**Motorised camera slider: product brief**

**What and for whom**
- A linear actuator that carries a phone or small camera along a straight line, for video makers and time-lapse hobbyists.
- Our building-set customers will also use it as a small actuator in their own machines.

**Use**
- Indoors, dry, on a table. Short runs either way, with long rests.
- The user starts, stops and reverses it by hand, and will sometimes run it into an end at full voltage. A few seconds of that must do no harm.

**Targets**
- Travel: at least 430 mm.
- Speed: 10 to 20 mm/s at 12 V.
- Pull at the carriage: 30 N.
- Payload: 400 g, holder included, anywhere along the travel without tipping.
- Steadiness: pushed by hand, the camera turns, nods or rolls no more than 1° from rest.
- Size: fits a case pocket of 700 x 180 x 90 mm, loose lead aside.
- Mass: 1 kg at most, ready to run.

**Must mate with**
- Our camera holders, which screw into 6-32 threads on a 19.56 mm circle.
- Our building set, along the product's length: 12.7 mm bores at 19.05 mm pitch, with 6-32 clearance holes on 19.56 and 38.1 mm circles round them.
- Our speed controller, sold separately: 12 V DC, 3-way plug at 2.54 mm pitch. It holds the switch, reversing and fuse.

**Volume and cost**
- 500 a year.
- Works cost: 110 dollars at most.
- Tooling: 4,000 dollars at most in all.

**Who makes it**
- We are a small robotics firm with the usual machining, sheet-metal, plastics, printing and assembly benches. Local suppliers cast, mould, extrude, weld, plate and grind, and catalogue houses sell drive parts.

---

## What the belt has to pull

The payload weighs 4 N and the carriage about 1 N. On a dry plastic guide with friction near 0.2, moving them takes only 1 N, so the 30 N pull sets the drive.

Pulled at the camera face, 26 mm above the belt, 30 N also tries to tip the carriage. With guides 36.5 mm apart, that puts 30 x 26 / 36.5 = 21 N on each of two contacts and adds about 9 N of friction. The belt must therefore give some 40 N.

The harder case is a stall against an end. I take stall torque as three times the rated torque.

## A rail that is also the frame

Two 8 mm steel rods, 610 mm long, would weigh 0.48 kg. That would put the product just over 1 kg, and rods offer no building-set holes.

I choose an open aluminium U-channel, 38.1 mm square and 609.6 mm long, which is 32 hole pitches. With its holes it weighs about 0.27 kg. The belt runs inside and the carriage rides on the two top edges, so there is no separate guide rail.

Bending the channel from sheet would be cheaper to set up. But a bend in 2.3 mm sheet, with an inside radius of one thickness, has a 4.6 mm outside radius. The carriage hooks only 4.2 mm under that corner and would find nothing flat there. An extrusion gives a 2.3 mm corner, and its die must be quoted within the tooling budget.

## Where a 37 mm gearmotor can go

The gearmotor is 37 mm across and the channel is 33.5 mm inside, so it can't lie in the rail. Standing below, its 68.5 mm length would lift the camera face from 76 to about 126 mm, against a limit of 90. It therefore stands out sideways at one end.

The coupler sits in a spacer ring outside the near wall. With a ball bearing in the far wall only, it could sit partly in the near wall's 12.7 mm bore and save about 12 mm of width. But the gearbox bush would then take about 36% of the belt's pull, 18 N at rated torque and 53 N in a stall, and such gearboxes may allow only 10 N. So a second ball bearing sits in the near wall, its flange trapped by the spacer ring, and the two bearings share the pull.

The 21.9 mm ring holds the flat bracket out of the carriage's reach, so an acetal slider plate would run onto the ring. An 8 mm aluminium bar across the rail, between the belt's two runs, stops the belt jaw 10 mm before that. It also keeps the pull out of the slider plates. Stopped at their side, they would see up to 60 MPa in a stall, against a yield of 65.

## Pulley, belt and speed

An XL belt, 9.5 mm wide, runs on 15-tooth pulleys. Their 29 mm flanges clear the channel floor by 2.25 mm; an 18-tooth pulley with the same rim would touch it.

One turn moves the belt 15 x 5.08 = 76.2 mm, so 12 rpm gives 15.2 mm/s. The rated 0.6 N m at a 12.13 mm pitch radius gives 49 N.

A catalogue endless belt of 230 teeth sets the centres at 546.1 mm. The carriage grips the upper run between a flat block and a jaw with three vees. Each tooth takes 16.5 N, or 0.7 MPa at its root.

## Guiding the camera on two edges

With only a camera aboard, rollers would save perhaps 1 N of friction, and they add bearings to buy. Instead, two 3 mm acetal plates stand 36.5 mm apart, centre to centre, with notches over the walls.

- The near notch has 0.1 mm of play a side and does the steering.
- The far notch has 0.4 mm a side, so that it can follow the rail's width.
- A hook under the near corner, with 0.3 mm of play, stops the carriage lifting.

An aluminium top mount and side mount tie the plates together. A ring on top carries the camera holder's threads, and its screw heads sit 0.2 mm below the face.

## Tension from the far end

The idler runs between two pillow blocks on an acetal plate that slides inside the channel. A 1/4-20 carriage bolt runs from the plate through the end mount to a wing knob. One turn moves the idler 1.27 mm, and the range is 7.9 mm. The bolt's square neck keys into the plate, and the walls keep the plate from turning.

When the carriage is driven towards the idler, both belt runs there carry the pull. The blocks and bolt therefore see about 100 N, not 49.

## Making 500 a year

The tooling budget won't pay for moulds as well as the extrusion die and a small press tool for 2,000 pulley flanges a year. So the plastic pieces that we make ourselves come from acetal sheet. Feet and bolt plate are laser-cut; the slider plates are routed, because their notches must fit closely.

- **Channel:** sawn, then drilled from three sides, with a seat reamed for each drive bearing.
- **Mounts, pillow blocks and belt jaw:** milled from 6061, with inside corners that suit a cutter. The two foot mounts are simply sawn from bar, drilled and tapped.
- **Flat bracket:** laser-cut 2.5 mm sheet.
- **Spacers, adaptor, coupler, collar and stop bar:** turned, then drilled and tapped in jigs.
- **Shafts:** turned, with a milled flat.
- **Pulleys:** sawn from stock toothed bar, with a lip rolled over each flange.

The gearmotor, belt, bearings, washers, dowels, screws, bolt, knob, cap and plug are bought.

## Putting it together

1. Screw the drive-end foot and its mount to the channel.
2. Build the motor, its mount, the coupler, the bracket and the spacer ring into one unit.
3. Fit each wall bearing and the drive shaft, and slide the coupler onto the shaft. The shaft lines up the motor, which floats in its screw holes; only then are those screws tightened, through the far wall.
4. On the bench, loop the belt round both pulleys, add the idler unit and clamp on the carriage.
5. Draw the drive shaft back and slide the belt unit in from the idler end. Push the shaft home, tighten its set screws from above and add the collar. Pass the stop bar in through a bore of the far wall, between the belt's two runs, and screw it to both walls.
6. Fit the second foot, end mount and knob. Tension the belt, then solder the lead and push on the cap.

## Check against the brief

- **Travel: met,** 482.5 mm against 430. The belt jaw stops on the bar at one end and on the pillow blocks at the other.
- **Speed: not shown.** 12 rpm gives 15.2 mm/s, within the 10 to 20 asked. But if that is the speed at 0.6 N m, a stall torque of 1.8 N m implies 18 rpm, or 23 mm/s, with a light load. The supplier must give the no-load speed; above 15.7 rpm we need a slower gearmotor.
- **Pull: to be tested.** 49 N is available against the 40 N worked out above, but that rests on the friction figure.
- **Payload: met on paper.** The carriage always stays between the feet. The motor's 0.22 kg hangs about 38 mm outside the foot's edge, while the other 0.61 kg acts about 40 mm inside it.
- **Steadiness: to be tested.** Play alone allows 0.3° of yaw each way (0.9° from side to side if the wall is 0.1 mm undersize), and 0.5° of nod or roll if one plate or the near side lifts. A rail 0.2 mm undersize raises nod and roll to 0.8°, which leaves little for the flex of the acetal under a hand. Only weight takes up the play. If the test fails, notch and hook must fit each rail more closely.
- **Size: met,** about 636 x 172 x 76 mm over motor, cap and knob, for a pocket of 700 x 180 x 90.
- **Mass: met,** about 0.84 kg estimated, of 1 kg allowed: channel 0.27, gearmotor 0.22, the rest 0.35.
- **Running into an end: to be tested,** for the gearbox bush (see below) and the slider plates. Stall at an assumed 1.8 N m gives 148 N; the supplier must confirm that torque, and that gears and winding stand it for a few seconds. Both stops meet the belt jaw 12.1 mm below the belt, so the plates carry only the tipping, 148 x 12.1 / 36.5 = 49 N at one hook. I estimate up to 25 MPa in them, against a yield of 65. But acetal creeps, so the instructions say not to leave the carriage pressed there. There is no buffer or limit switch.
- **Holder, building set and controller: met.** The face has 6-32 threads on a 19.56 mm circle, the rail 12.7 mm bores at 19.05 mm pitch with 6-32 clearance holes on 19.56 and 38.1 mm circles, and the plug three ways at 2.54 mm.
- **Works cost and tooling: not costed.** Both need quotes, against 110 and 4,000 dollars. Sheet-cut plastics, dry guides and stock pulley bar serve them. Drilling 1,143 holes in each channel and a second drive bearing work against them.

Other weak spots:

- The rigid coupler ties the gearbox bush to a shaft that two bearings already hold. They stand 35.5 mm apart, and the bush 26.7 mm beyond. If nothing had play, the bending shaft would put 3 x 35.5² / (16 x 26.7 x 62.2) = 14% of the belt's pull on the bush: 7 N at rated torque, but 21 N in a stall. The shaft bends only about 0.02 mm there, which play in the bush may take up. We must check that, and that a slightly tilted motor doesn't load the bush afresh. Unless play clears the 21 N or the supplier allows it, a flexible coupler must replace this one.
- The holder ring has just 1.07 mm of metal outside its clearance holes; its strength there is still to be worked out.
- The knob can overload the acetal plate in a hard hand, and a stall midway can put some 300 N on it. We must work out its strength, and make it of aluminium if it falls short. The instructions say to stop when the belt no longer sags. Whether so light a tension keeps it from jumping teeth in a stall is still to be tested.

We can't release the slider until the gearbox bush and the slider plates have passed their stall test and the other points left open above are settled.

design.py (build123d, millimetres) builds the pieces and their assembly, and ends with product, the parts list, where each made piece names the folder of its shop programs. Its other words: bodies: what moves as one, the first standing still; joins: how the copies of a body hold; joints: a tree, each at 0 in the pose drawn; stops: copies that meet at the end of a range; couples: gears, screws, belts and cables; followers: pushed along until they touch; cables: drawn only; order: each copy with the way it comes from, and how far; show: about six seconds of the product at work; set: formed after fitting; comes_out: pulls right out; in_place: wound, tied or threaded where it sits; carries: the load of its use; yearly: how many are made in a year; spec: the ratings, loads, sizes and flows of such a product; aside: pushed off its place meanwhile.

FILE: design.py
"""Belt-driven channel slider: a gearmotor pulls a camera carriage along a perforated rail."""
from math import cos, pi, radians, sin, sqrt, tan

from build123d import *


# Hole pattern of the building system: 6-32 screws on 19.56 and 38.1 circles round a 12.7 bore
PITCH, BORE, HUB_CIRCLE, CORNER_CIRCLE = 19.05, 12.7, 19.56, 38.1
HUB_R, HUB_SQUARE, CORNER_SQUARE = HUB_CIRCLE / 2, HUB_CIRCLE / sqrt(2), CORNER_CIRCLE / sqrt(2)
NEIGHBOUR = 2 * PITCH - CORNER_SQUARE  # between the corner holes of the two next patterns
CLEAR_D, CUT_D = 3.7, 3.8  # clearance for 6-32: drilled, laser-cut
SHARED_D, HEAD_POCKET, POCKET_H = 4.1, 6, 3.7

# Fasteners: 6-32 UNC socket screws, 10-32 UNF set screws, 1/4-20 UNC carriage bolt
SCREW_D, SCREW_PITCH, HEAD_D, HEAD_H, SCREW_KEY = 3.5, 25.4 / 32, 5.7, 3.5, 2.78
SCREW_L, LONG_SCREW_L = 7.9, 19.05
TAP_DRILL, TAP_DEPTH, PILOT_DEPTH = 2.7, 7, 8.3  # of blind holes
SET_D, SET_L, PULLEY_SET_L = 4.8, 3.2, 6.35
SET_KEY, SET_POINT, SOCKET_H, SET_MOUTH = 2.38, 1, 1.8, 5
BOLT_D, BOLT_PITCH, BOLT_L = 6.35, 1.27, 38.1
BOLT_HEAD_D, BOLT_HEAD_H, BOLT_NECK, BOLT_HOLE, NECK_R = 14.5, 3.2, 3.6, 6.8, 0.5

# Rail and feet: a precision extrusion, wall +-0.1 and section +-0.2
LENGTH, SIDE, WALL, TIP_R, BORES = 609.6, 38.1, 2.3, 0.8, 31
HALF, INSIDE = SIDE / 2, SIDE - 2 * WALL
SHEET = 3  # acetal plates
GUIDE_PLAY, HOOK_PLAY = 0.1, 0.3  # of the carriage on each face of the near wall, and under it
FAR_PLAY = 0.4  # the far notch floats with the rail's width
HOOK_GRIP, HOOK_R, LEAD_IN = 4.2, 2, 0.8
FOOT_W, FOOT_H, FOOT_R, PAD_W, ARCH_H, ARCH_R = 89, 19, 11, 12, 6.5, 5
FOOT_HOLES, FOOT_HOLE_Z = 73, 10.5
FOOT_MOUNT_W, FOOT_MOUNT_H, FOOT_SCREWS = 6, 8, (-8, 8)
AXIS_Z = FOOT_H + HALF

# Belt ISO 5296 460 XL 037, on 15-tooth pulleys
BELT_PITCH, BELT_TEETH, BELT_W, BELT_BACK, CORD_DEPTH = 5.08, 230, 9.5, 1, 0.25
TOOTH_W, TOOTH_H, FLANK = 2.57, 1.27, 25
TEETH, FACE_W = 15, 12
PITCH_R = TEETH * BELT_PITCH / (2 * pi)
PULLEY_R, TRAVEL_A_DEGREE = PITCH_R - CORD_DEPTH, TEETH * BELT_PITCH / 360
CENTRES = (BELT_TEETH - TEETH) * BELT_PITCH / 2
GROOVE_W, GROOVE_H, ROOT_R, CREST_R = 1.32, 1.65, 0.4, 0.64  # ISO 5294 XL groove
FLANGE_D, FLANGE_T, FLANGE_BORE, FLARE_D, FLARE = 29, 1.5, 18, 24.2, 12
SPIGOT_D, LIP_BORE, LIP_D, LIP_H = 17.8, 16, 19, 0.5  # the lip is rolled over the flange
PULLEY_W = FACE_W + 2 * FLANGE_T

# Shafts and FR188 flanged bearings
SHAFT_BORE, SHAFT_D, SHAFT_FLAT = 6.35, 6.33, 2.7
DRIVE_SHAFT_L, IDLER_SHAFT_L = 57.15, 31.75
BEARING_W, BEARING_FLANGE_D, BEARING_FLANGE_T = 4.76, 13.9, 1.1
RING_D, RING_GAP, BALL_R = 9.5, 0.1, 1  # the rings part at the ball circle
SHIM_T, SHIM_BORE, PULLEY_SHIMS = 1.57, 6.4, 5
COUPLER_D, COUPLER_L, COUPLER_SCREWS = 11.5, 19, (-3.75, 3.75)
SHAFT_GAP, COLLAR_D, COLLAR_L = 0.5, 12.7, 7.1
EDGE = 0.3  # chamfer on turned pieces

# Gearmotor, 37 mm: 6 mm D-shaft 7 off centre, M3 holes on a 31 circle
GEARBOX_D, GEARBOX_L, CAN_D, CAN_L, SEAM = 37, 28.5, 33, 36, 0.7
OFFSET, MOTOR_CIRCLE, BOSS_D, BOSS_H, BOSS_HOLE = 7, 31, 12, 6, 12.1
MOTOR_BORE, MOTOR_SHAFT_D, MOTOR_SHAFT_L, MOTOR_FLAT, MOTOR_FLAT_L = 6, 5.97, 15, 2.5, 12
M3, M3_CLEAR, M3_L, M3_DEPTH, PAN_D, PAN_H = 3, 3.4, 8, 6, 5.6, 2.4
TAG_W, TAG_T, TAG_H, TAG_SPAN = 2.8, 0.5, 4, 22
CRIMP_W, CRIMP_L, CRIMP_H, CRIMP_ANGLE = 5, 2, 0.5, 66  # four crimps in the rim of the can

# Cap, lead and plug
CAP_D, CAP_L, CAP_R, CAP_WALL, CAP_CROWN, CAP_START = 36, 37, 6, 1.5, 2.5, 39
PIP_R, PIP_H, BULGE_R, BULGE_H = 2.5, 1.5, 8, 0.8
CAP_STRETCH, LEAD_GRIP = 0.02, 0.2  # the cap's 31.75 bore is drawn as stretched onto the can
LEAD_D, PLUG_L, PLUG_W, PLUG_H, PLUG_WINDOW, PIN_PITCH = 1.5, 14, 8, 2.8, 2.5, 2.54
LEAD_ANGLES = (50, 44)  # where the red and the black core leave the cap
LEAD_RUN = [(81.4, 34, 50), (82.4, 59, 41), (80.4, 102, 28), (76.4, 125, 22), (72.4, 168, 11), (67.4, 197, 5), (65.4, 222, 2)]
PLUG = Location((65.4, 237, PLUG_H / 2), 75)

# Between wall and gearmotor: spacer, flat bracket and motor mount
HUB_D, MOTOR_SPACER_L, BRACKET_T = 25.4, 21.9, 2.5
SPACER_BORE, KEY_HOLE, SET_HOLE = 13.5, 3, 5.2  # clear the coupler's set screws and their key
SEAT_D, SEAT_H = 14.3, 1.2  # for the flange of the near wall's bearing
MOTOR_PLATE_T, POST_H, MOTOR_CROWN = 3, 4, 2

# Mounts, carriage and tensioner
MOUNT_T, LUG_W, END_LUG_W, RECESS, INNER_R, CORNER_R = 6.35, 6.6, 9, 3, 3, 1
REACH, RELIEF, GRIP, FINGER_W, HOOK = 28.6, 23, 3.6, 3.5, 22.5  # slider plate, from the rail's axis
RELIEF_R = 2.5  # the plate's side arm takes the hook's pull when the carriage stalls
PLATE_EDGE, PLATE_BEVEL, END_BEVEL = REACH + MOUNT_T / 2, 13.5, 5
DISC_D, BAR_W, SCALLOP_R, SCALLOP_H = 27, 4.5, 12, 2.3
SIDE_PLATE_T, SIDE_RECESS, SIDE_BORE, SMALL_D = 3.5, 2, 9.5, 3
CLAMP_SPACER_L, CLAMP_BORE_H = 12.7, 7
CLAMP_L, CLAMP_NOSE, CLAMP_BEVEL = 21.5, 11.5, 6
CLAMP_T, CLAMP_LANE, CLAMP_GAP = 13.5, 10, 0.8  # the gap squeezes the belt's back
CLAMP_TEETH = [k * BELT_PITCH for k in (-1.5, -0.5, 0.5)]
VEE_W, VEE_H, VEE_ANGLE, FORK_W, FORK_L = 3.85, 3.3, 60, 19.5, 6.5
BLOCK_H, BLOCK_BASE, BLOCK_R, BLOCK_T = 17.5, 10, 9.5, 6
BOLT_PLATE_T = 4
LAND_W, LAND_T = 14, 1.8  # a raised land behind each idler flange takes the block's screws
BLOCK_SCREW_SPAN, BLOCK_SCREW_GAP = 23, 8  # leaves 3 of acetal to the bolt plate's edge
DOWEL_D, DOWEL_L, DOWEL_TIP, DOWEL_SQUARE = 2, 8, 0.2, 25  # ISO 2338 pins line up the two blocks
DOWEL_TIGHT, DOWEL_SLIP, DOWEL_DEPTH = 1.98, 2.02, 6  # reamed in the block and in the plate
SLIDE_W, END_MOUNT_W = INSIDE - 0.5, INSIDE - 0.3  # play between the extruded walls
STOP_D, STOP_L = 8, INSIDE - 0.1  # a bar across the rail, between the belt's runs
KNOB_L, WING_SPAN, WING_TAPER, WING_T = 22, 27, 8, 5.5
KNOB_HUB_D, KNOB_HUB_L, KNOB_THREAD_L, SLACK = 12, 20, 18.5, 3

# Places along the rail
DRIVE_Y = PITCH
STOP_Y = 2.5 * PITCH  # at a shared hole, midway between two bores
IDLER_Y = DRIVE_Y + CENTRES
BOLT_PLATE_Y = IDLER_Y + BLOCK_H
END_Y = LENGTH - PITCH + CORNER_SQUARE / 2
KNOB_Y = END_Y + MOUNT_T / 2
FEET = [(CORNER_SQUARE / 2, -1), (LENGTH - CORNER_SQUARE / 2, 1)]  # each mount, and the side of its foot
CARRIAGE_Y = DRIVE_Y + 65.5 * BELT_PITCH  # midway between two belt teeth

# Places across the rail, and heights above its axis
BRACKET_X = HALF + MOTOR_SPACER_L
MOTOR_X = BRACKET_X + BRACKET_T + POST_H + MOTOR_PLATE_T
SHAFT_X = MOTOR_X - BOSS_H - MOTOR_SHAFT_L - SHAFT_GAP
COUPLER_X = HALF + BEARING_FLANGE_T + SHAFT_GAP + COUPLER_L / 2  # its middle
SET_HOLE_Z, KEY_HOLE_Z = [COUPLER_X + z - HALF for z in COUPLER_SCREWS]  # along the motor spacer
COLLAR_X = -HALF - BEARING_FLANGE_T - SHIM_T
BLOCK_X = (CORNER_SQUARE - BLOCK_T) / 2
BLOCK_BACK_X = BLOCK_X + BLOCK_T
FOOT_MOUNT_Z = -HALF - FOOT_MOUNT_H / 2
CLAMP_Z = REACH - MOUNT_T / 2 - CLAMP_SPACER_L
LONG_SCREW_Z = PLATE_EDGE + MOUNT_T - POCKET_H

# The belt mount's tail meets the stop bar; at the other end its fork meets both pillow blocks
STROKE = [STOP_Y + STOP_D / 2 + CLAMP_L - CLAMP_NOSE - CARRIAGE_Y, IDLER_Y - BLOCK_R - CLAMP_NOSE - CARRIAGE_Y]

# The take-up runs from a slack belt until the bolt bottoms in the knob
TAKE_UP = [-SLACK, KNOB_Y + KNOB_THREAD_L - BOLT_L - BOLT_PLATE_Y]
KNOB_RUN = [KNOB_Y - BOLT_PLATE_Y - BOLT_L, TAKE_UP[1]]  # backed right off, the knob leaves the bolt

SIGNS = (-1, 1)
X, Y, Z = Vector(1, 0, 0), Vector(0, 1, 0), Vector(0, 0, 1)
ON_BASE = (Align.CENTER, Align.CENTER, Align.MIN)
HANGING = (Align.CENTER, Align.CENTER, Align.MAX)


def four(width, height):
    return [(i * width / 2, j * height / 2) for i in SIGNS for j in SIGNS]


PAIR = [s * CORNER_SQUARE / 2 for s in SIGNS]
CORNERS, DIAGONALS = four(CORNER_SQUARE, CORNER_SQUARE), four(HUB_SQUARE, HUB_SQUARE)
NEIGHBOURS = four(NEIGHBOUR, CORNER_SQUARE)
UPRIGHT, LEVEL = [(0, s * HUB_R) for s in SIGNS], [(s * HUB_R, 0) for s in SIGNS]
CROSS = UPRIGHT + LEVEL
SLIDER_SCREWS = [(u, REACH) for u in PAIR] + [(-REACH, v) for v in PAIR]
SLIDER_SPARES = [(0, REACH), (-REACH, 0)]
BAY = four(CORNER_SQUARE - PITCH, CORNER_SQUARE) + four(PITCH - HUB_SQUARE, HUB_SQUARE)  # between two bores
MOTOR_HOLES = [(x - OFFSET, y) for x, y in four(MOTOR_CIRCLE * cos(radians(30)), MOTOR_CIRCLE * sin(radians(30)))]
GEARBOX_HOLES = MOTOR_HOLES + [(-OFFSET, s * MOTOR_CIRCLE / 2) for s in SIGNS]
SPARE_HOLES = [(NEIGHBOUR / 2, v) for v in PAIR] + [(INSIDE / 2 - MOTOR_CROWN, 0)]
BLOCK_SCREWS, DOWELS = four(BLOCK_SCREW_SPAN, BLOCK_SCREW_GAP), four(DOWEL_SQUARE, DOWEL_SQUARE)
SOLE_SCREWS, SOLE_DOWELS = ([Plane((BLOCK_H, v, BLOCK_BACK_X - u), Y, X) for u, v in holes if u > 0] for holes in (BLOCK_SCREWS, DOWELS))


def through(points, d):
    """Holes along z through the piece that is being built."""
    with Locations(*points):
        Hole(d / 2)


def edge_holes(mouths):
    """Blind tapped 6-32 holes."""
    with Locations(*mouths):
        Cylinder(SCREW_D / 2, TAP_DEPTH, align=HANGING, mode=Mode.SUBTRACT)
        Cylinder(TAP_DRILL / 2, PILOT_DEPTH, align=HANGING, mode=Mode.SUBTRACT)


def mount_edges(z, width=INSIDE):
    return [Plane((s * width / 2, u, z), Y, s * X) for s in SIGNS for u in PAIR]


def corners_at(builder, *points):
    return [builder.vertices().sort_by_distance(point)[0] for point in points]


def set_screw_holes(*heights):
    with Locations(*[Plane((0, 0, z), Y, X) for z in heights]):
        Cylinder(SET_D / 2, HUB_D, align=ON_BASE, mode=Mode.SUBTRACT)


def ring(d, bore, length):
    with BuildPart() as part:
        Cylinder(d / 2, length, align=ON_BASE)
        chamfer(part.edges().filter_by(GeomType.CIRCLE), EDGE)
        Hole(bore / 2)
    return part.part


def channel_section():
    with BuildSketch() as section:
        Rectangle(SIDE, SIDE)
        fillet(section.vertices().group_by(Axis.Y)[0], WALL)
        with Locations((0, WALL)):
            Rectangle(INSIDE, SIDE, mode=Mode.SUBTRACT)
        fillet(section.vertices().group_by(Axis.Y)[-1], TIP_R)
    return section.sketch


def make_channel():
    with BuildSketch() as pattern:
        with GridLocations(PITCH, 0, BORES, 1):
            Circle(BORE / 2)
            with Locations(*UPRIGHT):
                Circle(CLEAR_D / 2)
        with GridLocations(PITCH, 0, BORES + 1, 1):
            Circle(SHARED_D / 2)
            with Locations(*BAY):
                Circle(CLEAR_D / 2)
    with BuildPart() as part:
        extrude(Plane.YZ * channel_section(), LENGTH / 2, both=True)
        extrude(Plane.XZ.offset(-HALF) * pattern.sketch, SIDE, mode=Mode.SUBTRACT)
        extrude(Plane.XY.offset(-HALF) * pattern.sketch, WALL, mode=Mode.SUBTRACT)
    return part.part


def make_foot():
    with BuildPart() as part:
        with BuildSketch() as outline:
            Rectangle(FOOT_W, FOOT_H, align=(Align.CENTER, Align.MIN))
            fillet(outline.vertices().group_by(Axis.Y)[-1], FOOT_R)
            RectangleRounded(FOOT_W - 2 * PAD_W, 2 * ARCH_H, ARCH_R, mode=Mode.SUBTRACT)
        extrude(amount=SHEET)
        through([(u, FOOT_H - FOOT_MOUNT_H / 2) for u in FOOT_SCREWS], CUT_D)
        through([(s * FOOT_HOLES / 2, FOOT_HOLE_Z) for s in SIGNS], CUT_D)
    return part.part


def make_foot_mount():
    with BuildPart() as part:
        Box(FOOT_MOUNT_W, INSIDE, FOOT_MOUNT_H)
        through([(0, u) for u in PAIR], SCREW_D)
        through([Plane((0, u, 0), Y, X) for u in FOOT_SCREWS], SCREW_D)
    return part.part


def make_flat_bracket():
    with BuildPart() as part:
        with BuildSketch():
            RectangleRounded(SIDE, SIDE, CORNER_R)
        extrude(amount=BRACKET_T)
        Hole(BORE / 2)
        through(CROSS + DIAGONALS + NEIGHBOURS, CUT_D)
        through(CORNERS, SHARED_D)  # the motor floats here until the drive shaft has lined it up
    return part.part


def motor_mount_outline():
    with BuildSketch() as outline:
        with BuildLine():
            low_left, top_left, low_right, top_right = four(INSIDE, INSIDE)
            SagittaArc(low_left, top_left, OFFSET + (GEARBOX_D - INSIDE) / 2)
            Line(top_left, top_right)
            SagittaArc(top_right, low_right, MOTOR_CROWN)
            Line(low_right, low_left)
        make_face()
        fillet(outline.vertices(), CORNER_R)
    return outline.sketch


def corner_posts():
    with BuildSketch() as posts:
        with Locations(*four(INSIDE - LUG_W, INSIDE - LUG_W)):
            RectangleRounded(LUG_W, LUG_W, CORNER_R)
    return posts.sketch


def make_motor_mount():
    with BuildPart() as part:
        extrude(motor_mount_outline(), MOTOR_PLATE_T, Z)
        extrude(corner_posts(), MOTOR_PLATE_T + POST_H)
        Hole(BOSS_HOLE / 2)
        through(MOTOR_HOLES + SPARE_HOLES, M3_CLEAR)
        through(CORNERS, SCREW_D)
    return part.part


def make_motor_spacer():
    with BuildPart() as part:
        add(ring(HUB_D, SPACER_BORE, MOTOR_SPACER_L))
        Cylinder(SEAT_D / 2, SEAT_H, align=ON_BASE, mode=Mode.SUBTRACT)  # traps the bearing's flange
        edge_holes([Plane((u, v, MOTOR_SPACER_L), X, Z) for u, v in CROSS])
        edge_holes([Plane((u, v, 0), X, -Z) for u, v in DIAGONALS])
        for z, d in ((KEY_HOLE_Z, KEY_HOLE), (SET_HOLE_Z, SET_HOLE)):  # the drive shaft's set screw goes in from above
            with Locations(Plane((0, 0, z), X, Y)):
                Cylinder(d / 2, HUB_D, align=ON_BASE, mode=Mode.SUBTRACT)
    return part.part


def make_coupler():
    with BuildPart() as part:
        add(ring(COUPLER_D, MOTOR_BORE, COUPLER_L))
        with Locations((0, 0, COUPLER_L)):
            Hole(SHAFT_BORE / 2, COUPLER_L / 2)
        set_screw_holes(*[COUPLER_L / 2 + z for z in COUPLER_SCREWS])
    return part.part


def make_collar():
    with BuildPart() as part:
        add(ring(COLLAR_D, SHAFT_BORE, COLLAR_L))
        set_screw_holes(COLLAR_L / 2)
    return part.part


def d_shaft(d, length, flat, flat_length):
    with BuildPart() as part:
        Cylinder(d / 2, length, align=ON_BASE)
        chamfer(part.edges().filter_by(GeomType.CIRCLE), EDGE)
        with Locations((flat, 0, length)):
            Box(d, d, flat_length, align=(Align.MIN, Align.CENTER, Align.MAX), mode=Mode.SUBTRACT)
    return part.part


def make_drive_shaft():
    return d_shaft(SHAFT_D, DRIVE_SHAFT_L, SHAFT_FLAT, DRIVE_SHAFT_L)


def make_idler_shaft():
    return d_shaft(SHAFT_D, IDLER_SHAFT_L, SHAFT_FLAT, IDLER_SHAFT_L)


def pulley_section():
    root = PULLEY_R - GROOVE_H
    mouth = GROOVE_W / 2 + GROOVE_H * tan(radians(FLANK))
    with BuildSketch() as section:
        Circle(PULLEY_R)
        with PolarLocations(0, TEETH):
            Polygon((root, -GROOVE_W / 2), (PULLEY_R, -mouth), (PULLEY_R, mouth), (root, GROOVE_W / 2),
                    align=None, mode=Mode.SUBTRACT)
        roots, crests = section.vertices().group_by(lambda v: Vector(v).length > root + GROOVE_H / 2)
        fillet(roots, ROOT_R)
        fillet(corners_at(section, *crests), CREST_R)
    return section.sketch


def make_pulley(lip_d=LIP_D, lip_h=LIP_H):
    with BuildPart() as part:
        extrude(pulley_section(), FACE_W / 2, both=True)
        Cylinder(SPIGOT_D / 2, PULLEY_W)
        with BuildSketch(*[Plane((0, 0, s * PULLEY_W / 2), X, s * Z) for s in SIGNS]):
            Circle(lip_d / 2)
            Circle(LIP_BORE / 2, mode=Mode.SUBTRACT)
        extrude(amount=lip_h)
        Hole(SHAFT_BORE / 2)
        set_screw_holes(0)
        with Locations(Plane((PULLEY_R - GROOVE_H, 0, 0), Y, X)):  # in a groove, with no thread near the belt
            Cylinder(SET_MOUTH / 2, GROOVE_H, align=ON_BASE, mode=Mode.SUBTRACT)
    return part.part


def flange_face(inner, outer, z):
    """Points along one face of a flange, flat and then flared to lead the belt in."""
    return [(inner, z), (FLARE_D / 2, z), (outer, z + (outer - FLARE_D / 2) * tan(radians(FLARE)))]


def make_pulley_flange():
    belt_side, back = (flange_face(FLANGE_BORE / 2, FLANGE_D / 2, z) for z in (0, FLANGE_T))
    with BuildPart() as part:
        with BuildSketch(Plane.XZ):
            Polygon(*belt_side, *reversed(back), align=None)
        revolve()
    return part.part


def pillow_block_outline():
    with BuildSketch() as outline:
        Circle(BLOCK_R)
        Rectangle(BLOCK_H, 2 * BLOCK_R, align=(Align.MIN, Align.CENTER))
        with Locations((BLOCK_H - BLOCK_BASE / 2, 0)):
            Rectangle(BLOCK_BASE, SLIDE_W)
        fillet(outline.vertices().sort_by_distance((BLOCK_H - BLOCK_BASE, 0))[:2], INNER_R)
    return outline.sketch


def make_pillow_block():
    with BuildPart() as part:
        extrude(pillow_block_outline(), BLOCK_T)
        with Locations((BLOCK_H - BLOCK_BASE / 2, 0, BLOCK_T)):
            Box(BLOCK_BASE, LAND_W, LAND_T, align=ON_BASE)
        Hole(BORE / 2)  # push fit for an FR188, whose flange is trapped between block and pulley
        edge_holes(SOLE_SCREWS)
        with Locations(*SOLE_DOWELS):
            Hole(DOWEL_TIGHT / 2, DOWEL_DEPTH)
    return part.part


def bolt_plate_blank():
    with BuildPart() as part:
        with BuildSketch():
            RectangleRounded(SLIDE_W, SLIDE_W, CORNER_R)
            RectangleRounded(BOLT_HOLE, BOLT_HOLE, NECK_R, mode=Mode.SUBTRACT)  # keys the bolt's neck
        extrude(amount=BOLT_PLATE_T)
    return part.part


def make_bolt_plate():
    with BuildPart() as part:
        add(bolt_plate_blank())
        through(BLOCK_SCREWS, CLEAR_D)
        through(DOWELS, DOWEL_SLIP)
    return part.part

def end_mount_outline():
    with BuildSketch() as outline:
        RectangleRounded(END_MOUNT_W, END_MOUNT_W, CORNER_R)
        with PolarLocations(END_MOUNT_W / 2 + RECESS, 4):
            RectangleRounded(4 * RECESS, END_MOUNT_W - 2 * END_LUG_W, INNER_R, mode=Mode.SUBTRACT)
    return outline.sketch


def make_end_mount():
    with BuildPart() as part:
        extrude(end_mount_outline(), MOUNT_T)
        Hole(BOLT_HOLE / 2)
        through(CROSS + DIAGONALS, CLEAR_D)
        edge_holes(mount_edges(MOUNT_T / 2, END_MOUNT_W))
    return part.part


def make_stop_bar():
    with BuildPart() as part:
        Cylinder(STOP_D / 2, STOP_L)
        chamfer(part.edges().filter_by(GeomType.CIRCLE), EDGE)
        edge_holes([Plane((0, 0, s * STOP_L / 2), X, s * Z) for s in SIGNS])
    return part.part


def top_mount_outline():
    with BuildSketch() as outline:
        Circle(DISC_D / 2)
        with GridLocations(INSIDE - BAR_W, 0, 2, 1):
            Rectangle(BAR_W, INSIDE)
        fillet(outline.vertices().sort_by_distance((0, 0))[:4], INNER_R)
        with PolarLocations(INSIDE / 2 - SCALLOP_H + SCALLOP_R, 2):
            Circle(SCALLOP_R, mode=Mode.SUBTRACT)
    return outline.sketch


def make_top_mount():
    with BuildPart() as part:
        extrude(top_mount_outline(), MOUNT_T)
        Hole(BORE / 2)
        through(CROSS + DIAGONALS, CLEAR_D)
        edge_holes(mount_edges(MOUNT_T / 2))
    return part.part


def side_mount_outline():
    with BuildSketch() as outline:
        RectangleRounded(INSIDE, INSIDE, CORNER_R)
        with PolarLocations(INSIDE / 2 - SIDE_RECESS + LUG_W, 2):
            RectangleRounded(2 * LUG_W, INSIDE - 2 * LUG_W, INNER_R, mode=Mode.SUBTRACT)
    return outline.sketch

def make_side_mount():
    with BuildPart() as part:
        extrude(side_mount_outline(), SIDE_PLATE_T)
        extrude(corner_posts(), SIDE_PLATE_T + MOUNT_T)
        Hole(SIDE_BORE / 2)
        through(CROSS + DIAGONALS + NEIGHBOURS, SCREW_D)
        with Locations(*CORNERS):  # blind, to spare the threads in the lugs
            Cylinder(SMALL_D / 2, SMALL_D, align=ON_BASE, mode=Mode.SUBTRACT)
        edge_holes(mount_edges(SIDE_PLATE_T + MOUNT_T / 2))
    return part.part


def slider_plate_outline(root_r=TIP_R):
    """The top arm has a notch for each wall; the side arm hooks under the rail."""
    out, inner, tip = HALF + GUIDE_PLAY, INSIDE / 2 - GUIDE_PLAY, HALF - GRIP
    far_out, far_inner = HALF + FAR_PLAY, INSIDE / 2 - FAR_PLAY
    finger, under, toe = inner - FINGER_W, -HALF - HOOK_PLAY, HOOK_GRIP - HALF
    flanks = (-out, -inner, far_inner, far_out)
    reliefs = [(-RELIEF, -tip), (-RELIEF, tip), (-finger, RELIEF), (finger, RELIEF)]
    with BuildSketch() as outline:
        with BuildLine():
            Polyline(
                (HOOK, tip), (HOOK, PLATE_EDGE - END_BEVEL), (HOOK - END_BEVEL, PLATE_EDGE),
                (PLATE_BEVEL - PLATE_EDGE, PLATE_EDGE), (-PLATE_EDGE, PLATE_EDGE - PLATE_BEVEL),
                (-PLATE_EDGE, END_BEVEL - HOOK), (END_BEVEL - PLATE_EDGE, -HOOK),
                (toe, -HOOK), (toe, under), (-out, under), (-out, -tip), *reliefs[:2],  # hook
                (-out, tip), (-out, HALF), (-inner, HALF), (-inner, tip),  # near notch
                (-finger, tip), *reliefs[2:], (finger, tip),
                (far_inner, tip), (far_inner, HALF), (far_out, HALF), (far_out, tip),  # far notch
                close=True)
        make_face()
        fillet(outline.vertices().sort_by_distance((0, 0))[-6:], CORNER_R)
        chamfer(corners_at(outline, (toe, under), *[(u, tip) for u in flanks]), LEAD_IN)
        fillet(corners_at(outline, *[(u, HALF) for u in flanks]), root_r)
        fillet(corners_at(outline, *reliefs), RELIEF_R)
        fillet(corners_at(outline, (-out, under)), HOOK_R)
    return outline.sketch


def make_slider_plate():
    with BuildPart() as part:
        extrude(slider_plate_outline(), SHEET, Z)
        through(SLIDER_SCREWS, CLEAR_D)
        through(SLIDER_SPARES, SMALL_D)
    return part.part


def make_hub_adaptor():
    with BuildPart() as part:
        add(ring(HUB_D, BORE, MOUNT_T))
        through(CROSS, SCREW_D)  # the camera holder's face: 6-32 UNC on a 19.56 circle
        through(DIAGONALS, CLEAR_D)
        with BuildSketch(Plane.XY.offset(MOUNT_T)), PolarLocations(HUB_D / 2, 4, 45):
            SlotCenterToCenter(HUB_D - HUB_CIRCLE, HEAD_POCKET)
        extrude(amount=-POCKET_H, mode=Mode.SUBTRACT)
    return part.part


def make_clamp_spacer():
    with BuildPart() as part:
        Cylinder(HUB_D / 2, CLAMP_SPACER_L, align=ON_BASE)
        chamfer(part.edges().filter_by(GeomType.CIRCLE), EDGE)
        with Locations((0, 0, CLAMP_SPACER_L)):
            Hole(BORE / 2, CLAMP_BORE_H)  # blind, so that the underside backs the whole belt
        through(UPRIGHT + DIAGONALS, SCREW_D)
    return part.part


def belt_mount_outline():
    with BuildSketch() as outline:
        with Locations((0, CLAMP_NOSE)):
            Rectangle(HUB_D, CLAMP_L, align=(Align.CENTER, Align.MAX))
        chamfer(outline.vertices().group_by(Axis.Y)[0], CLAMP_BEVEL)
        with Locations((0, CLAMP_NOSE)):  # the fork passes the idler's flanges
            RectangleRounded(FORK_W, 2 * FORK_L, INNER_R, mode=Mode.SUBTRACT)
    return outline.sketch


def make_belt_mount():
    with BuildPart() as part:
        extrude(belt_mount_outline(), CLAMP_T, -Z)
        Box(CLAMP_LANE, 2 * CLAMP_NOSE, CLAMP_GAP, align=HANGING, mode=Mode.SUBTRACT)
        with BuildSketch(), Locations(*[(0, y) for y in CLAMP_TEETH]):
            SlotCenterToCenter(CLAMP_LANE, VEE_W)
        extrude(amount=-VEE_H, taper=VEE_ANGLE / 2, mode=Mode.SUBTRACT)
        through(LEVEL, CLEAR_D)
    return part.part


# Bought parts
def make_belt():
    half = BELT_TEETH * BELT_PITCH / 2
    teeth = []
    for k in range(BELT_TEETH):
        side, run = divmod(k * BELT_PITCH, half)
        wrap = max(run - CENTRES, 0) / TRAVEL_A_DEGREE
        teeth.append(Rot(Z=180 * side) * Pos(min(run, CENTRES) - CENTRES / 2, 0) * Rot(Z=180 - wrap) * Pos(0, -PITCH_R))
    with BuildPart() as part:
        with BuildSketch():
            SlotCenterToCenter(CENTRES, 2 * (PULLEY_R + BELT_BACK))
            SlotCenterToCenter(CENTRES, 2 * PULLEY_R, mode=Mode.SUBTRACT)
            with Locations(*teeth):
                Trapezoid(TOOTH_W + 2 * CORD_DEPTH * tan(radians(FLANK)), TOOTH_H + CORD_DEPTH, 90 - FLANK,
                          align=(Align.CENTER, Align.MIN))
        extrude(amount=BELT_W)
    return part.part


def make_gearmotor():
    with BuildPart() as part:
        Cylinder(GEARBOX_D / 2, GEARBOX_L, align=ON_BASE)
        chamfer(part.edges().filter_by(GeomType.CIRCLE), EDGE)
        with Locations((0, 0, GEARBOX_L)):
            Cylinder(CAN_D / 2 + SEAM, SEAM, align=HANGING, mode=Mode.SUBTRACT)
        Cylinder(CAN_D / 2, GEARBOX_L + CAN_L, align=ON_BASE)
        with Locations((0, 0, GEARBOX_L)), PolarLocations(CAN_D / 2, 4, CRIMP_ANGLE):
            Box(2 * CRIMP_H, CRIMP_W, CRIMP_L, align=ON_BASE, mode=Mode.SUBTRACT)
        with Locations((0, 0, GEARBOX_L + CAN_L)), GridLocations(TAG_SPAN, 0, 2, 1):
            Box(TAG_W, TAG_T, TAG_H, align=ON_BASE)
        with Locations((OFFSET, 0)):
            Cylinder(BOSS_D / 2, BOSS_H, align=HANGING)
            Cylinder(MOTOR_BORE / 2, 2 * BOSS_H, mode=Mode.SUBTRACT)
            with Locations(*GEARBOX_HOLES):
                Cylinder(M3 / 2, M3_DEPTH, align=ON_BASE, mode=Mode.SUBTRACT)
    return part.part


def make_motor_shaft():
    return d_shaft(MOTOR_SHAFT_D, 2 * BOSS_H + MOTOR_SHAFT_L, MOTOR_FLAT, MOTOR_FLAT_L)


def make_vinyl_cap():
    lead_l = GEARBOX_L + CAN_L + LEAD_D - CAP_START
    with BuildPart() as part:
        with BuildSketch(Plane.XZ) as outside:
            Polygon((0, 0), (CAP_D / 2, 0), (CAP_D / 2, CAP_L - CAP_CROWN), (PIP_R, CAP_L),
                    (PIP_R / 4, CAP_L + PIP_H), (0, CAP_L + PIP_H), align=None)
            fillet(outside.vertices().sort_by_distance((CAP_D / 2, CAP_L))[0], CAP_R)
        revolve()
        with PolarLocations(CAP_D / 2 + BULGE_H - BULGE_R, 1, sum(LEAD_ANGLES) / 2):
            Cylinder(BULGE_R, lead_l + CAP_WALL, align=ON_BASE)  # the vinyl stretches over the two cores
        with BuildSketch(Plane.XZ) as inside:
            Polygon((0, 0), (CAN_D / 2 - CAP_STRETCH, 0), (CAN_D / 2 - CAP_STRETCH, CAP_L - CAP_CROWN - CAP_WALL),
                    (0, CAP_L - CAP_WALL), align=None)
            fillet(inside.vertices().sort_by_distance((CAP_D / 2, CAP_L))[0], CAP_R - CAP_WALL)
        revolve(mode=Mode.SUBTRACT)
        with BuildSketch(), Locations(*[Rot(Z=a) * Pos(CAN_D / 2 - LEAD_GRIP, 0) for a in LEAD_ANGLES]):
            SlotOverall(2 * LEAD_D, LEAD_D)
        extrude(amount=lead_l, mode=Mode.SUBTRACT)
    return part.part


def make_plug():
    with BuildPart() as part:
        Box(PLUG_L, PLUG_W, PLUG_H, align=(Align.MIN, Align.CENTER, Align.CENTER))
        with GridLocations(0, PIN_PITCH, 1, 3):
            with Locations((0, 0), (PLUG_L, 0)):
                Box(2 * PLUG_WINDOW, LEAD_D, LEAD_D, mode=Mode.SUBTRACT)
            with Locations((PLUG_L - 2 * PLUG_WINDOW, 0, PLUG_H / 2)):
                Box(PLUG_WINDOW, LEAD_D, PLUG_H / 3, mode=Mode.SUBTRACT)
    return part.part


def make_bearing_outer():
    with BuildPart() as part:
        Cylinder(BORE / 2, BEARING_W, align=ON_BASE)
        Cylinder(BEARING_FLANGE_D / 2, BEARING_FLANGE_T, align=ON_BASE)
        Hole(RING_D / 2 + RING_GAP)
        with Locations((0, 0, BEARING_W / 2)):
            Torus(RING_D / 2, BALL_R + RING_GAP / 2, mode=Mode.SUBTRACT)
    return part.part


def make_bearing_inner():
    with BuildPart() as part:
        Cylinder(RING_D / 2, BEARING_W, align=ON_BASE)
        Hole(SHAFT_BORE / 2)
        with Locations((0, 0, BEARING_W / 2)):
            Torus(RING_D / 2, BALL_R)  # the row of balls
    return part.part


def make_shaft_spacer():
    with BuildPart() as part:
        Cylinder(RING_D / 2, SHIM_T, align=ON_BASE)
        Hole(SHIM_BORE / 2)
    return part.part


def make_socket_screw(length):
    with BuildPart() as part:
        Cylinder(HEAD_D / 2, HEAD_H, align=ON_BASE)
        chamfer(part.edges().sort_by(Axis.Z)[-1], EDGE)
        Cylinder(SCREW_D / 2, length, align=HANGING)
        with BuildSketch(Plane.XY.offset(HEAD_H)):
            RegularPolygon(SCREW_KEY / 2, 6, major_radius=False)
        extrude(amount=-SOCKET_H, mode=Mode.SUBTRACT)
    return part.part


def make_pan_screw():
    with BuildPart() as part:
        Cylinder(PAN_D / 2, PAN_H, align=ON_BASE)
        fillet(part.edges().sort_by(Axis.Z)[-1], PAN_H / 2)
        Cylinder(M3 / 2, M3_L, align=HANGING)
        with Locations((0, 0, PAN_H)), PolarLocations(0, 2, angular_range=180):
            Box(M3, M3 / 4, PAN_H, mode=Mode.SUBTRACT)
    return part.part


def make_set_screw(length):
    with BuildPart() as part:
        Cylinder(SET_D / 2, length, align=ON_BASE)
        chamfer(part.edges().sort_by(Axis.Z)[0], SET_POINT)
        with BuildSketch(Plane.XY.offset(length)):
            RegularPolygon(SET_KEY / 2, 6, major_radius=False)
        extrude(amount=-SOCKET_H, mode=Mode.SUBTRACT)
    return part.part


def make_dowel():
    with BuildPart() as part:
        Cylinder(DOWEL_D / 2, DOWEL_L, align=ON_BASE)
        chamfer(part.edges().filter_by(GeomType.CIRCLE), DOWEL_TIP)
    return part.part


def make_carriage_bolt():
    with BuildPart() as part:
        with BuildSketch(Plane.XZ):
            with BuildLine():
                Polyline((0, BOLT_HEAD_H), (0, 0), (BOLT_HEAD_D / 2, 0))
                TangentArc((0, BOLT_HEAD_H), (BOLT_HEAD_D / 2, 0), tangent=X)
            make_face()
        revolve()
        Box(BOLT_D, BOLT_D, BOLT_NECK, align=HANGING)
        Cylinder(BOLT_D / 2, BOLT_L, align=HANGING)
    return part.part


def make_knob():
    with BuildPart() as part:
        with BuildSketch(Plane.YZ) as wings:
            Trapezoid(WING_SPAN, KNOB_L, 90 - WING_TAPER, align=(Align.CENTER, Align.MIN))
            fillet(wings.vertices(), INNER_R)
        extrude(amount=WING_T / 2, both=True)
        fillet(part.edges().filter_by(Plane.YZ), CORNER_R)
        Cylinder(KNOB_HUB_D / 2, KNOB_HUB_L, align=ON_BASE)
        Cylinder(BOLT_D / 2, KNOB_THREAD_L, align=ON_BASE, mode=Mode.SUBTRACT)
    return part.part


def at(x, y, z=0, axis=Z):
    """A place measured from the rail's axis, with the piece's own z along axis."""
    return Plane((x, y, AXIS_Z + z), -X if axis.Y else Y, axis).location


def on_drive(x, axis):
    """A place on the drive's axis, with flats and set screws up."""
    return Plane((x, DRIVE_Y, AXIS_Z), Z, axis).location


IDLER = Plane((0, IDLER_Y, AXIS_Z), -Z, X).location  # half a turn from the drive pulley, to mesh with the belt
GEARMOTOR = at(MOTOR_X, DRIVE_Y - OFFSET, 0, X)

if __name__ == "__main__":
    screw, long_screw, pan_screw = make_socket_screw(SCREW_L), make_socket_screw(LONG_SCREW_L), make_pan_screw()
    set_screw, pulley_screw = make_set_screw(SET_L), make_set_screw(PULLEY_SET_L)
    foot, foot_mount, pulley, flange = make_foot(), make_foot_mount(), make_pulley(), make_pulley_flange()
    block, dowel, slider = make_pillow_block(), make_dowel(), make_slider_plate()
    outer_ring, inner_ring, shim = make_bearing_outer(), make_bearing_inner(), make_shaft_spacer()
    axles = (on_drive(0, X), IDLER)
    bearings = [at(-HALF - BEARING_FLANGE_T, DRIVE_Y, 0, X)]
    bearings += [at(s * (BLOCK_X - BEARING_FLANGE_T), IDLER_Y, 0, s * X) for s in SIGNS]
    near_bearing = at(HALF + BEARING_FLANGE_T, DRIVE_Y, 0, -X)  # has no shaft spacer
    screws = [
        *[at(u, y, WALL - HALF) for y, s in FEET for u in PAIR],  # 1-4: floor to foot mounts
        *[at(u, y + s * (FOOT_MOUNT_W / 2 + SHEET), FOOT_MOUNT_Z, s * Y) for y, s in FEET for u in FOOT_SCREWS],  # 5-8: feet
        *[at(BRACKET_X + BRACKET_T, DRIVE_Y + u, v, X) for u, v in CROSS],  # 9-12: bracket to spacer
        *[at(BRACKET_X, DRIVE_Y + u, v, -X) for u, v in CORNERS],  # 13-16: bracket to motor mount
        *[at(INSIDE / 2, DRIVE_Y + u, v, -X) for u, v in DIAGONALS],  # 17-20: wall to spacer
        *[at(u, BOLT_PLATE_Y + BOLT_PLATE_T, v, Y) for u, v in BLOCK_SCREWS],  # 21-24: pillow blocks
        *[at(-u, CARRIAGE_Y + s * (INSIDE / 2 + SHEET), v, s * Y) for s in SIGNS for u, v in SLIDER_SCREWS],  # 25-32: slider plates
        *[at(s * HALF, END_Y, v, s * X) for s in SIGNS for v in PAIR],  # 33-36: end mount
        *[at(s * HALF, STOP_Y, 0, s * X) for s in SIGNS],  # 37-38: stop bar
    ]
    assembly = Compound(children=[
        at(0, LENGTH / 2) * make_channel(),  # Channel-1
        *[at(0, y, FOOT_MOUNT_Z) * foot_mount for y, s in FEET],  # Foot mount
        *[at(0, y + s * (FOOT_MOUNT_W + SHEET) / 2 - SHEET / 2, -AXIS_Z, Y) * foot for y, s in FEET],  # Foot
        at(HALF, DRIVE_Y, 0, X) * make_motor_spacer(),  # Motor spacer-1
        at(BRACKET_X, DRIVE_Y, 0, X) * make_flat_bracket(),  # Flat bracket-1
        at(MOTOR_X, DRIVE_Y, 0, -X) * make_motor_mount(),  # Motor mount-1
        GEARMOTOR * make_gearmotor(),  # Gearmotor-1
        on_drive(MOTOR_X + BOSS_H, -X) * make_motor_shaft(),  # Motor shaft-1
        GEARMOTOR * Pos(Z=CAP_START) * make_vinyl_cap(),  # Vinyl cap-1
        PLUG * make_plug(),  # Plug-1
        on_drive(COUPLER_X + COUPLER_L / 2, -X) * make_coupler(),  # Coupler-1
        on_drive(SHAFT_X, -X) * make_drive_shaft(),  # Drive shaft-1
        on_drive(COLLAR_X, -X) * make_collar(),  # Collar-1
        IDLER * Pos(Z=-IDLER_SHAFT_L / 2) * make_idler_shaft(),  # Idler shaft-1
        *[axle * pulley for axle in axles],  # Pulley
        *[at(s * FACE_W / 2, y, 0, s * X) * flange for y in (DRIVE_Y, IDLER_Y) for s in SIGNS],  # Pulley flange
        at(-BELT_W / 2, DRIVE_Y + CENTRES / 2, 0, X) * make_belt(),  # Belt-1
        *[place * outer_ring for place in [*bearings, near_bearing]],  # Bearing outer
        *[place * inner_ring for place in [*bearings, near_bearing]],  # Bearing inner
        *[place * Pos(Z=-SHIM_T) * shim for place in bearings],  # Shaft spacer
        *[on_drive(-PULLEY_W / 2 - k * SHIM_T, -X) * shim for k in range(PULLEY_SHIMS)],  # Shaft spacer
        *[at(s * BLOCK_BACK_X, IDLER_Y, 0, -s * X) * block for s in SIGNS],  # Pillow block
        *[at(u, BOLT_PLATE_Y - DOWEL_L / 2, v, Y) * dowel for u, v in DOWELS],  # Dowel
        at(0, BOLT_PLATE_Y, 0, Y) * make_bolt_plate(),  # Bolt plate-1
        at(0, BOLT_PLATE_Y, 0, -Y) * make_carriage_bolt(),  # Carriage bolt-1
        at(0, END_Y - MOUNT_T / 2, 0, Y) * make_end_mount(),  # End mount-1
        at(0, KNOB_Y, 0, Y) * make_knob(),  # Knob-1
        at(0, STOP_Y, 0, X) * make_stop_bar(),  # Stop bar-1
        *[at(0, CARRIAGE_Y + s * (INSIDE + SHEET) / 2 - SHEET / 2, 0, Y) * slider for s in SIGNS],  # Slider plate
        at(0, CARRIAGE_Y, REACH - MOUNT_T / 2) * make_top_mount(),  # Top mount-1
        at(PLATE_EDGE + SIDE_PLATE_T, CARRIAGE_Y, 0, -X) * make_side_mount(),  # Side mount-1

        at(0, CARRIAGE_Y, PLATE_EDGE) * make_hub_adaptor(),  # Hub adaptor-1
        at(0, CARRIAGE_Y, CLAMP_Z) * make_clamp_spacer(),  # Clamp spacer-1
        at(0, CARRIAGE_Y, CLAMP_Z) * Rot(Z=-90) * make_belt_mount(),  # Belt mount-1
        *[place * screw for place in screws],  # Socket screw
        *[at(u, CARRIAGE_Y + v, LONG_SCREW_Z) * long_screw for u, v in DIAGONALS],  # Long screw
        *[at(u, CARRIAGE_Y, CLAMP_Z - CLAMP_T, -Z) * long_screw for u, v in LEVEL],  # Long screw
        *[at(MOTOR_X - MOTOR_PLATE_T, DRIVE_Y + u, v, -X) * pan_screw for u, v in MOTOR_HOLES],  # Pan screw
        at(COUPLER_X + COUPLER_SCREWS[1], DRIVE_Y, MOTOR_FLAT) * set_screw,  # Set screw-1
        at(COUPLER_X + COUPLER_SCREWS[0], DRIVE_Y, SHAFT_FLAT) * set_screw,  # Set screw-2
        at(COLLAR_X - COLLAR_L / 2, DRIVE_Y, SHAFT_FLAT) * set_screw,  # Set screw-3
        *[axle * Plane((SHAFT_FLAT, 0, 0), Y, X).location * pulley_screw for axle in axles],  # Pulley set screw
    ])


def copies(name, first, last):
    return [f"{name}-{n}" for n in range(first, last + 1)]


def sockets(first, last):
    return copies("Socket screw", first, last)


def made(material, finish, *names):
    return {n: {"folder": n.lower().replace(" ", "_"), "material": material, "finish": finish} for n in names}


def thread(d, pitch, start, end, male=True, x=0, y=0):
    return {"male": male, "d": d, "pitch": pitch, "from": [x, y, start], "to": [x, y, end]}


def fastener(name, *sizes):
    return {"bought": name, "material": "steel", "finish": "zinc steel", "threads": [thread(*sizes)]}


def put(names, way=None, travel=15):
    return {"put": [names] if isinstance(names, str) else names} | ({"from": list(way), "travel": travel} if way else {})

def core(colour, tag, angle, pin):
    """One core of the lead: from its motor tag, under the cap along the can, and down to the plug."""
    on_can, rear = GEARMOTOR * Rot(Z=angle) * Pos((CAN_D + LEAD_D) / 2, 0), GEARBOX_L + CAN_L
    way = [((GEARMOTOR * Pos(tag * TAG_SPAN / 2, 0, rear + TAG_H / 2)).position, Z)]
    way += [((on_can * Pos(Z=z)).position, -X) for z in (rear, CAP_START)]
    run = [Vector(p) + (Z - X).normalized() * pin * LEAD_D for p in LEAD_RUN] + [(PLUG * Pos(PLUG_WINDOW, pin * PIN_PITCH)).position]
    way += [(p, (q - p).normalized()) for p, q in zip(run, run[1:])] + [(run[-1], PLUG.x_axis.direction)]
    return {"d": LEAD_D, "finish": f"{colour} plastic", "through": [["frame", list(p), list(d)] for p, d in way]}


MOTOR = "37 mm spur gearmotor 12 V 6 W, 12 rpm, 0.6 N m"
BEARING = {"bought": "flanged ball bearing FR188ZZ 6.35 x 12.7 x 4.76", "material": "steel", "finish": "steel"}
product = {
    "name": "Belt-driven channel slider",
    "yearly": 500,
    "pieces": {
        **made("aluminium 6063-T6", "aluminium", "Channel"),
        **made("aluminium 6061-T6", "aluminium", "Foot mount", "Motor spacer", "Motor mount", "Pillow block", "End mount",
               "Top mount", "Side mount", "Hub adaptor", "Clamp spacer", "Belt mount", "Stop bar"),
        **made("aluminium 5052-H32", "aluminium", "Flat bracket", "Pulley flange"),
        **made("stainless steel 303", "stainless steel", "Coupler", "Collar", "Drive shaft", "Idler shaft"),
        **made("acetal (POM)", "black plastic", "Foot", "Slider plate", "Bolt plate"),
        "Pulley": {"folder": "pulley", "material": "aluminium 6061-T6", "finish": "aluminium", "set": True},
        "Gearmotor": {"bought": MOTOR, "material": "steel", "finish": "zinc steel", "grams": 215, "threads": [
            thread(M3, 0.5, 0, M3_DEPTH, False, x + OFFSET, y) for x, y in GEARBOX_HOLES]},
        "Motor shaft": {"bought": MOTOR, "material": "steel", "finish": "steel", "grams": 6},
        "Vinyl cap": {"bought": "push-on soft vinyl cap 1 1/4 x 1 3/8 in", "material": "soft PVC", "finish": "black plastic"},
        "Plug": {"bought": "3-way 2.54 mm plug with two contacts, 12 V 3 A", "material": "PA6", "finish": "black plastic"},
        "Belt": {"bought": "timing belt 460 XL 037", "material": "rubber CR", "finish": "black rubber"},
        "Bearing outer": BEARING,
        "Bearing inner": BEARING,
        "Shaft spacer": {"bought": "nylon washer 1/4 x 3/8 x 0.062 in", "material": "PA6", "finish": "black plastic"},
        "Knob": {"bought": "wing knob with 1/4-20 brass insert", "material": "PA6", "finish": "black plastic",
                 "threads": [thread(BOLT_D, BOLT_PITCH, 0, KNOB_THREAD_L, False)]},
        "Carriage bolt": fastener("carriage bolt 1/4-20 x 1 1/2 in", BOLT_D, BOLT_PITCH, -BOLT_NECK, -BOLT_L),
        "Socket screw": fastener("socket cap screw 6-32 x 5/16 in, locking patch", SCREW_D, SCREW_PITCH, 0, -SCREW_L),
        "Long screw": fastener("socket cap screw 6-32 x 3/4 in, locking patch", SCREW_D, SCREW_PITCH, 0, -LONG_SCREW_L),
        "Set screw": fastener("set screw 10-32 x 1/8 in, locking patch", SET_D, SCREW_PITCH, SET_L, 0),
        "Pulley set screw": fastener("set screw 10-32 x 1/4 in, locking patch", SET_D, SCREW_PITCH, PULLEY_SET_L, 0),
        "Pan screw": {"bought": f"ISO7045 M3x{M3_L}"},
        "Dowel": {"bought": f"ISO2338 {DOWEL_D}x{DOWEL_L}"},
    },
    "bodies": {
        "frame": ["Channel-1", "Belt-1"],
        "drive": ["Motor shaft-1", "Coupler-1", "Drive shaft-1", "Collar-1", "Pulley-1", "Pulley set screw-1", "Bearing inner-1",
                  "Bearing inner-4", "Shaft spacer-1", *copies("Shaft spacer", 4, 8),
                  *copies("Pulley flange", 1, 2), *copies("Set screw", 1, 3)],
        "tensioner": ["Bolt plate-1", "Carriage bolt-1", *copies("Pillow block", 1, 2), *copies("Bearing outer", 2, 3),
                      *copies("Dowel", 1, 4), *sockets(21, 24)],
        "idler": ["Idler shaft-1", "Pulley-2", "Pulley set screw-2", *copies("Pulley flange", 3, 4),
                  *copies("Bearing inner", 2, 3), *copies("Shaft spacer", 2, 3)],
        "knob": ["Knob-1"],
        "carriage": ["Top mount-1", "Side mount-1", "Hub adaptor-1", "Clamp spacer-1", "Belt mount-1",
                     *copies("Slider plate", 1, 2), *copies("Long screw", 1, 6), *sockets(25, 32)],
    },
    "joins": [
        *[[f"Pulley-{(n + 1) // 2}", f"Pulley flange-{n}", "stake"] for n in range(1, 5)],
        *[[f"Dowel-{n}", f"Pillow block-{(n + 1) // 2}", "press"] for n in range(1, 5)],
        ["Vinyl cap-1", "Gearmotor-1", "press"],  # pushed on by hand and held by 4% of stretch
    ],
    "joints": [
        {"name": "motor", "type": "hinge", "on": "frame", "moves": "drive", "at": [0, DRIVE_Y, AXIS_Z], "axis": [-1, 0, 0],
         "range": [end / TRAVEL_A_DEGREE for end in STROKE]},
        {"name": "travel", "type": "slide", "on": "frame", "moves": "carriage", "at": [0, CARRIAGE_Y, AXIS_Z + PITCH_R],
         "axis": [0, 1, 0], "range": STROKE},
        {"name": "take-up", "type": "slide", "on": "frame", "moves": "tensioner", "at": [0, BOLT_PLATE_Y, AXIS_Z],
         "axis": [0, 1, 0], "range": TAKE_UP},
        {"name": "idler", "type": "hinge", "on": "tensioner", "moves": "idler", "at": [0, IDLER_Y, AXIS_Z], "axis": [-1, 0, 0]},
        {"name": "knob", "type": "screw", "on": "tensioner", "moves": "knob", "at": [0, KNOB_Y, AXIS_Z], "axis": [0, -1, 0],
         "pitch": BOLT_PITCH, "range": [360 * end / BOLT_PITCH for end in KNOB_RUN], "comes_out": True},
    ],
    "stops": [
        {"joint": "travel", "at": STROKE[0], "between": ["Belt mount-1", "Stop bar-1"]},
        {"joint": "travel", "at": STROKE[1], "between": ["Belt mount-1", "Pillow block-2"]},
        {"joint": "knob", "at": 360 * KNOB_RUN[1] / BOLT_PITCH, "between": ["Carriage bolt-1", "Knob-1"]},
    ],
    "couples": [
        {"follows": "idler", "drive": "motor", "ratio": 1, "between": ["Pulley-2", "Pulley-1"], "belt": "Belt-1"},
        # The belt mount is no wheel but a clamp on the upper run
        {"follows": "travel", "drive": "motor", "ratio": TRAVEL_A_DEGREE, "between": ["Belt mount-1", "Pulley-1"], "belt": "Belt-1"},
    ],
    # No spring but the belt's pull seats the knob, and only until the belt is slack
    "followers": [{"joint": "take-up", "between": ["Knob-1", "End mount-1"], "toward": -1}],
    # Switch, reversing and fuse are in the speed controller, which is sold apart
    "cables": [core("red", -1, LEAD_ANGLES[0], 0), core("black", 1, LEAD_ANGLES[1], -1)],
    "order": [
        put("Channel-1"), put("Foot mount-1", -Z), put(sockets(1, 2), Z, 50), put("Foot-1", -Y), put(sockets(5, 6), -Y, 20),
        {"group": "bracket", "steps": [put("Motor spacer-1"), put("Flat bracket-1", X), put(sockets(9, 12), X)]},
        {"group": "motor", "steps": [
            put(["Gearmotor-1", "Motor shaft-1"]), put("Motor mount-1", -X, 30), put(copies("Pan screw", 1, 4), -X, 30),
            put("Coupler-1", -X), put("Set screw-1", Z), put("@bracket", -X, 35), put(sockets(13, 16), -X, 35)]},
        put(["Bearing outer-1", "Bearing inner-1"], -X), put("Drive shaft-1", -X, 60),
        *[put(name, X, 50) for name in reversed(copies("Shaft spacer", 5, 8))],
        put(["Bearing outer-4", "Bearing inner-4"], X, 20),
        # The drive shaft lines the motor up with the bearings; only then are screws 13 to 20 tightened, through the far wall
        put("@motor", X, 20), put(sockets(17, 20)) | {"path": [[-18, 0, 0], [0, 0, 40]]},
        {"group": "drive pulley", "steps": [
            put("Pulley-1"), put("Pulley flange-1", -X), put("Pulley flange-2", X), put("Pulley set screw-1", Z),
            put("Shaft spacer-4", -X)]},
        {"group": "far block", "steps": [
            put("Pillow block-1"), put(copies("Dowel", 1, 2), Y), put(["Bearing outer-2", "Bearing inner-2"], X)]},
        {"group": "near block", "steps": [
            put("Pillow block-2"), put(copies("Dowel", 3, 4), Y), put(["Bearing outer-3", "Bearing inner-3"], -X)]},
        {"group": "bolt", "steps": [put("Bolt plate-1"), put("Carriage bolt-1", -Y, 45)]},
        {"group": "carriage", "steps": [
            put("Top mount-1"), put("Slider plate-1", -Y), put(sockets(25, 26), -Y), put("Side mount-1", X),
            put(sockets(27, 28), -Y), put("Slider plate-2", Y), put(sockets(29, 32), Y)]},
        {"group": "belt", "steps": [
            put("Pulley-2"), put("Pulley flange-3", -X), put("Pulley flange-4", X), put("Idler shaft-1", X, 30),
            put("Pulley set screw-2", -Z), put("@drive pulley", X, 30),
            put("Belt-1") | {"in_place": "wound"},  # the endless belt is looped over the flanges
            put("Shaft spacer-2", -X), put("Shaft spacer-3", X), put("@far block", -X), put("@near block", X),
            put("@bolt", Y), put(sockets(21, 24), Y, 50),
            put("Clamp spacer-1", Z), put("Belt mount-1") | {"path": [[0, 0, -5], [25, 0, 0]]},
            put(copies("Long screw", 5, 6), -Z, 35),
            put("@carriage", Z, 60), put("Hub adaptor-1", Z), put(copies("Long screw", 1, 4), Z, 30)]},
        put("@belt", Y, LENGTH) | {"aside": {"Drive shaft-1": [-38.4, 0, 0]}},  # drawn back for the pulley to pass
        # The pulley's set screw is tightened from above with this one, while the loose belt lies off the pulley
        put("Set screw-2", Z, 30),
        put("Shaft spacer-1", -X), put("Collar-1", -X), put("Set screw-3", Z),
        # The stop bar goes in through the next bore of the far wall, between the belt's runs
        put("Stop bar-1") | {"path": [[0, PITCH / 2, 0], [-60, 0, 0]]},
        put("Socket screw-37", -X), put("Socket screw-38", X),
        put("Foot mount-2", -Z), put(sockets(3, 4), Z, 50), put("Foot-2", Y), put(sockets(7, 8), Y, 20),
        put("End mount-1", Y, 30), put(sockets(33, 34), -X), put(sockets(35, 36), X), put("Knob-1", Y, 20),
        put("Plug-1", Z), put("Vinyl cap-1", X, 40),
    ],
    "show": [
        {"move": {"motor": 850}, "seconds": 1.2, "steady": True},
        {"move": {"motor": -1320}, "seconds": 3, "steady": True},
        {"move": {"motor": 0}, "seconds": 1.8, "steady": True},
    ],
    "carries": [{"on": ["Hub adaptor-1"], "newtons": 5}],
    "spec": {
        "volts": 12, "watts": 6, "grams": 840,
        "work": [{"drive": "motor", "by": "motor", "out": "travel", "travel": 482.5, "newtons": 35, "rated": 600}],
        "loads": [{"joint": "motor", "newton_metres": 0.6}],
        "mates": [["Hub adaptor-1", "PCD 19.56"]],
    },
}
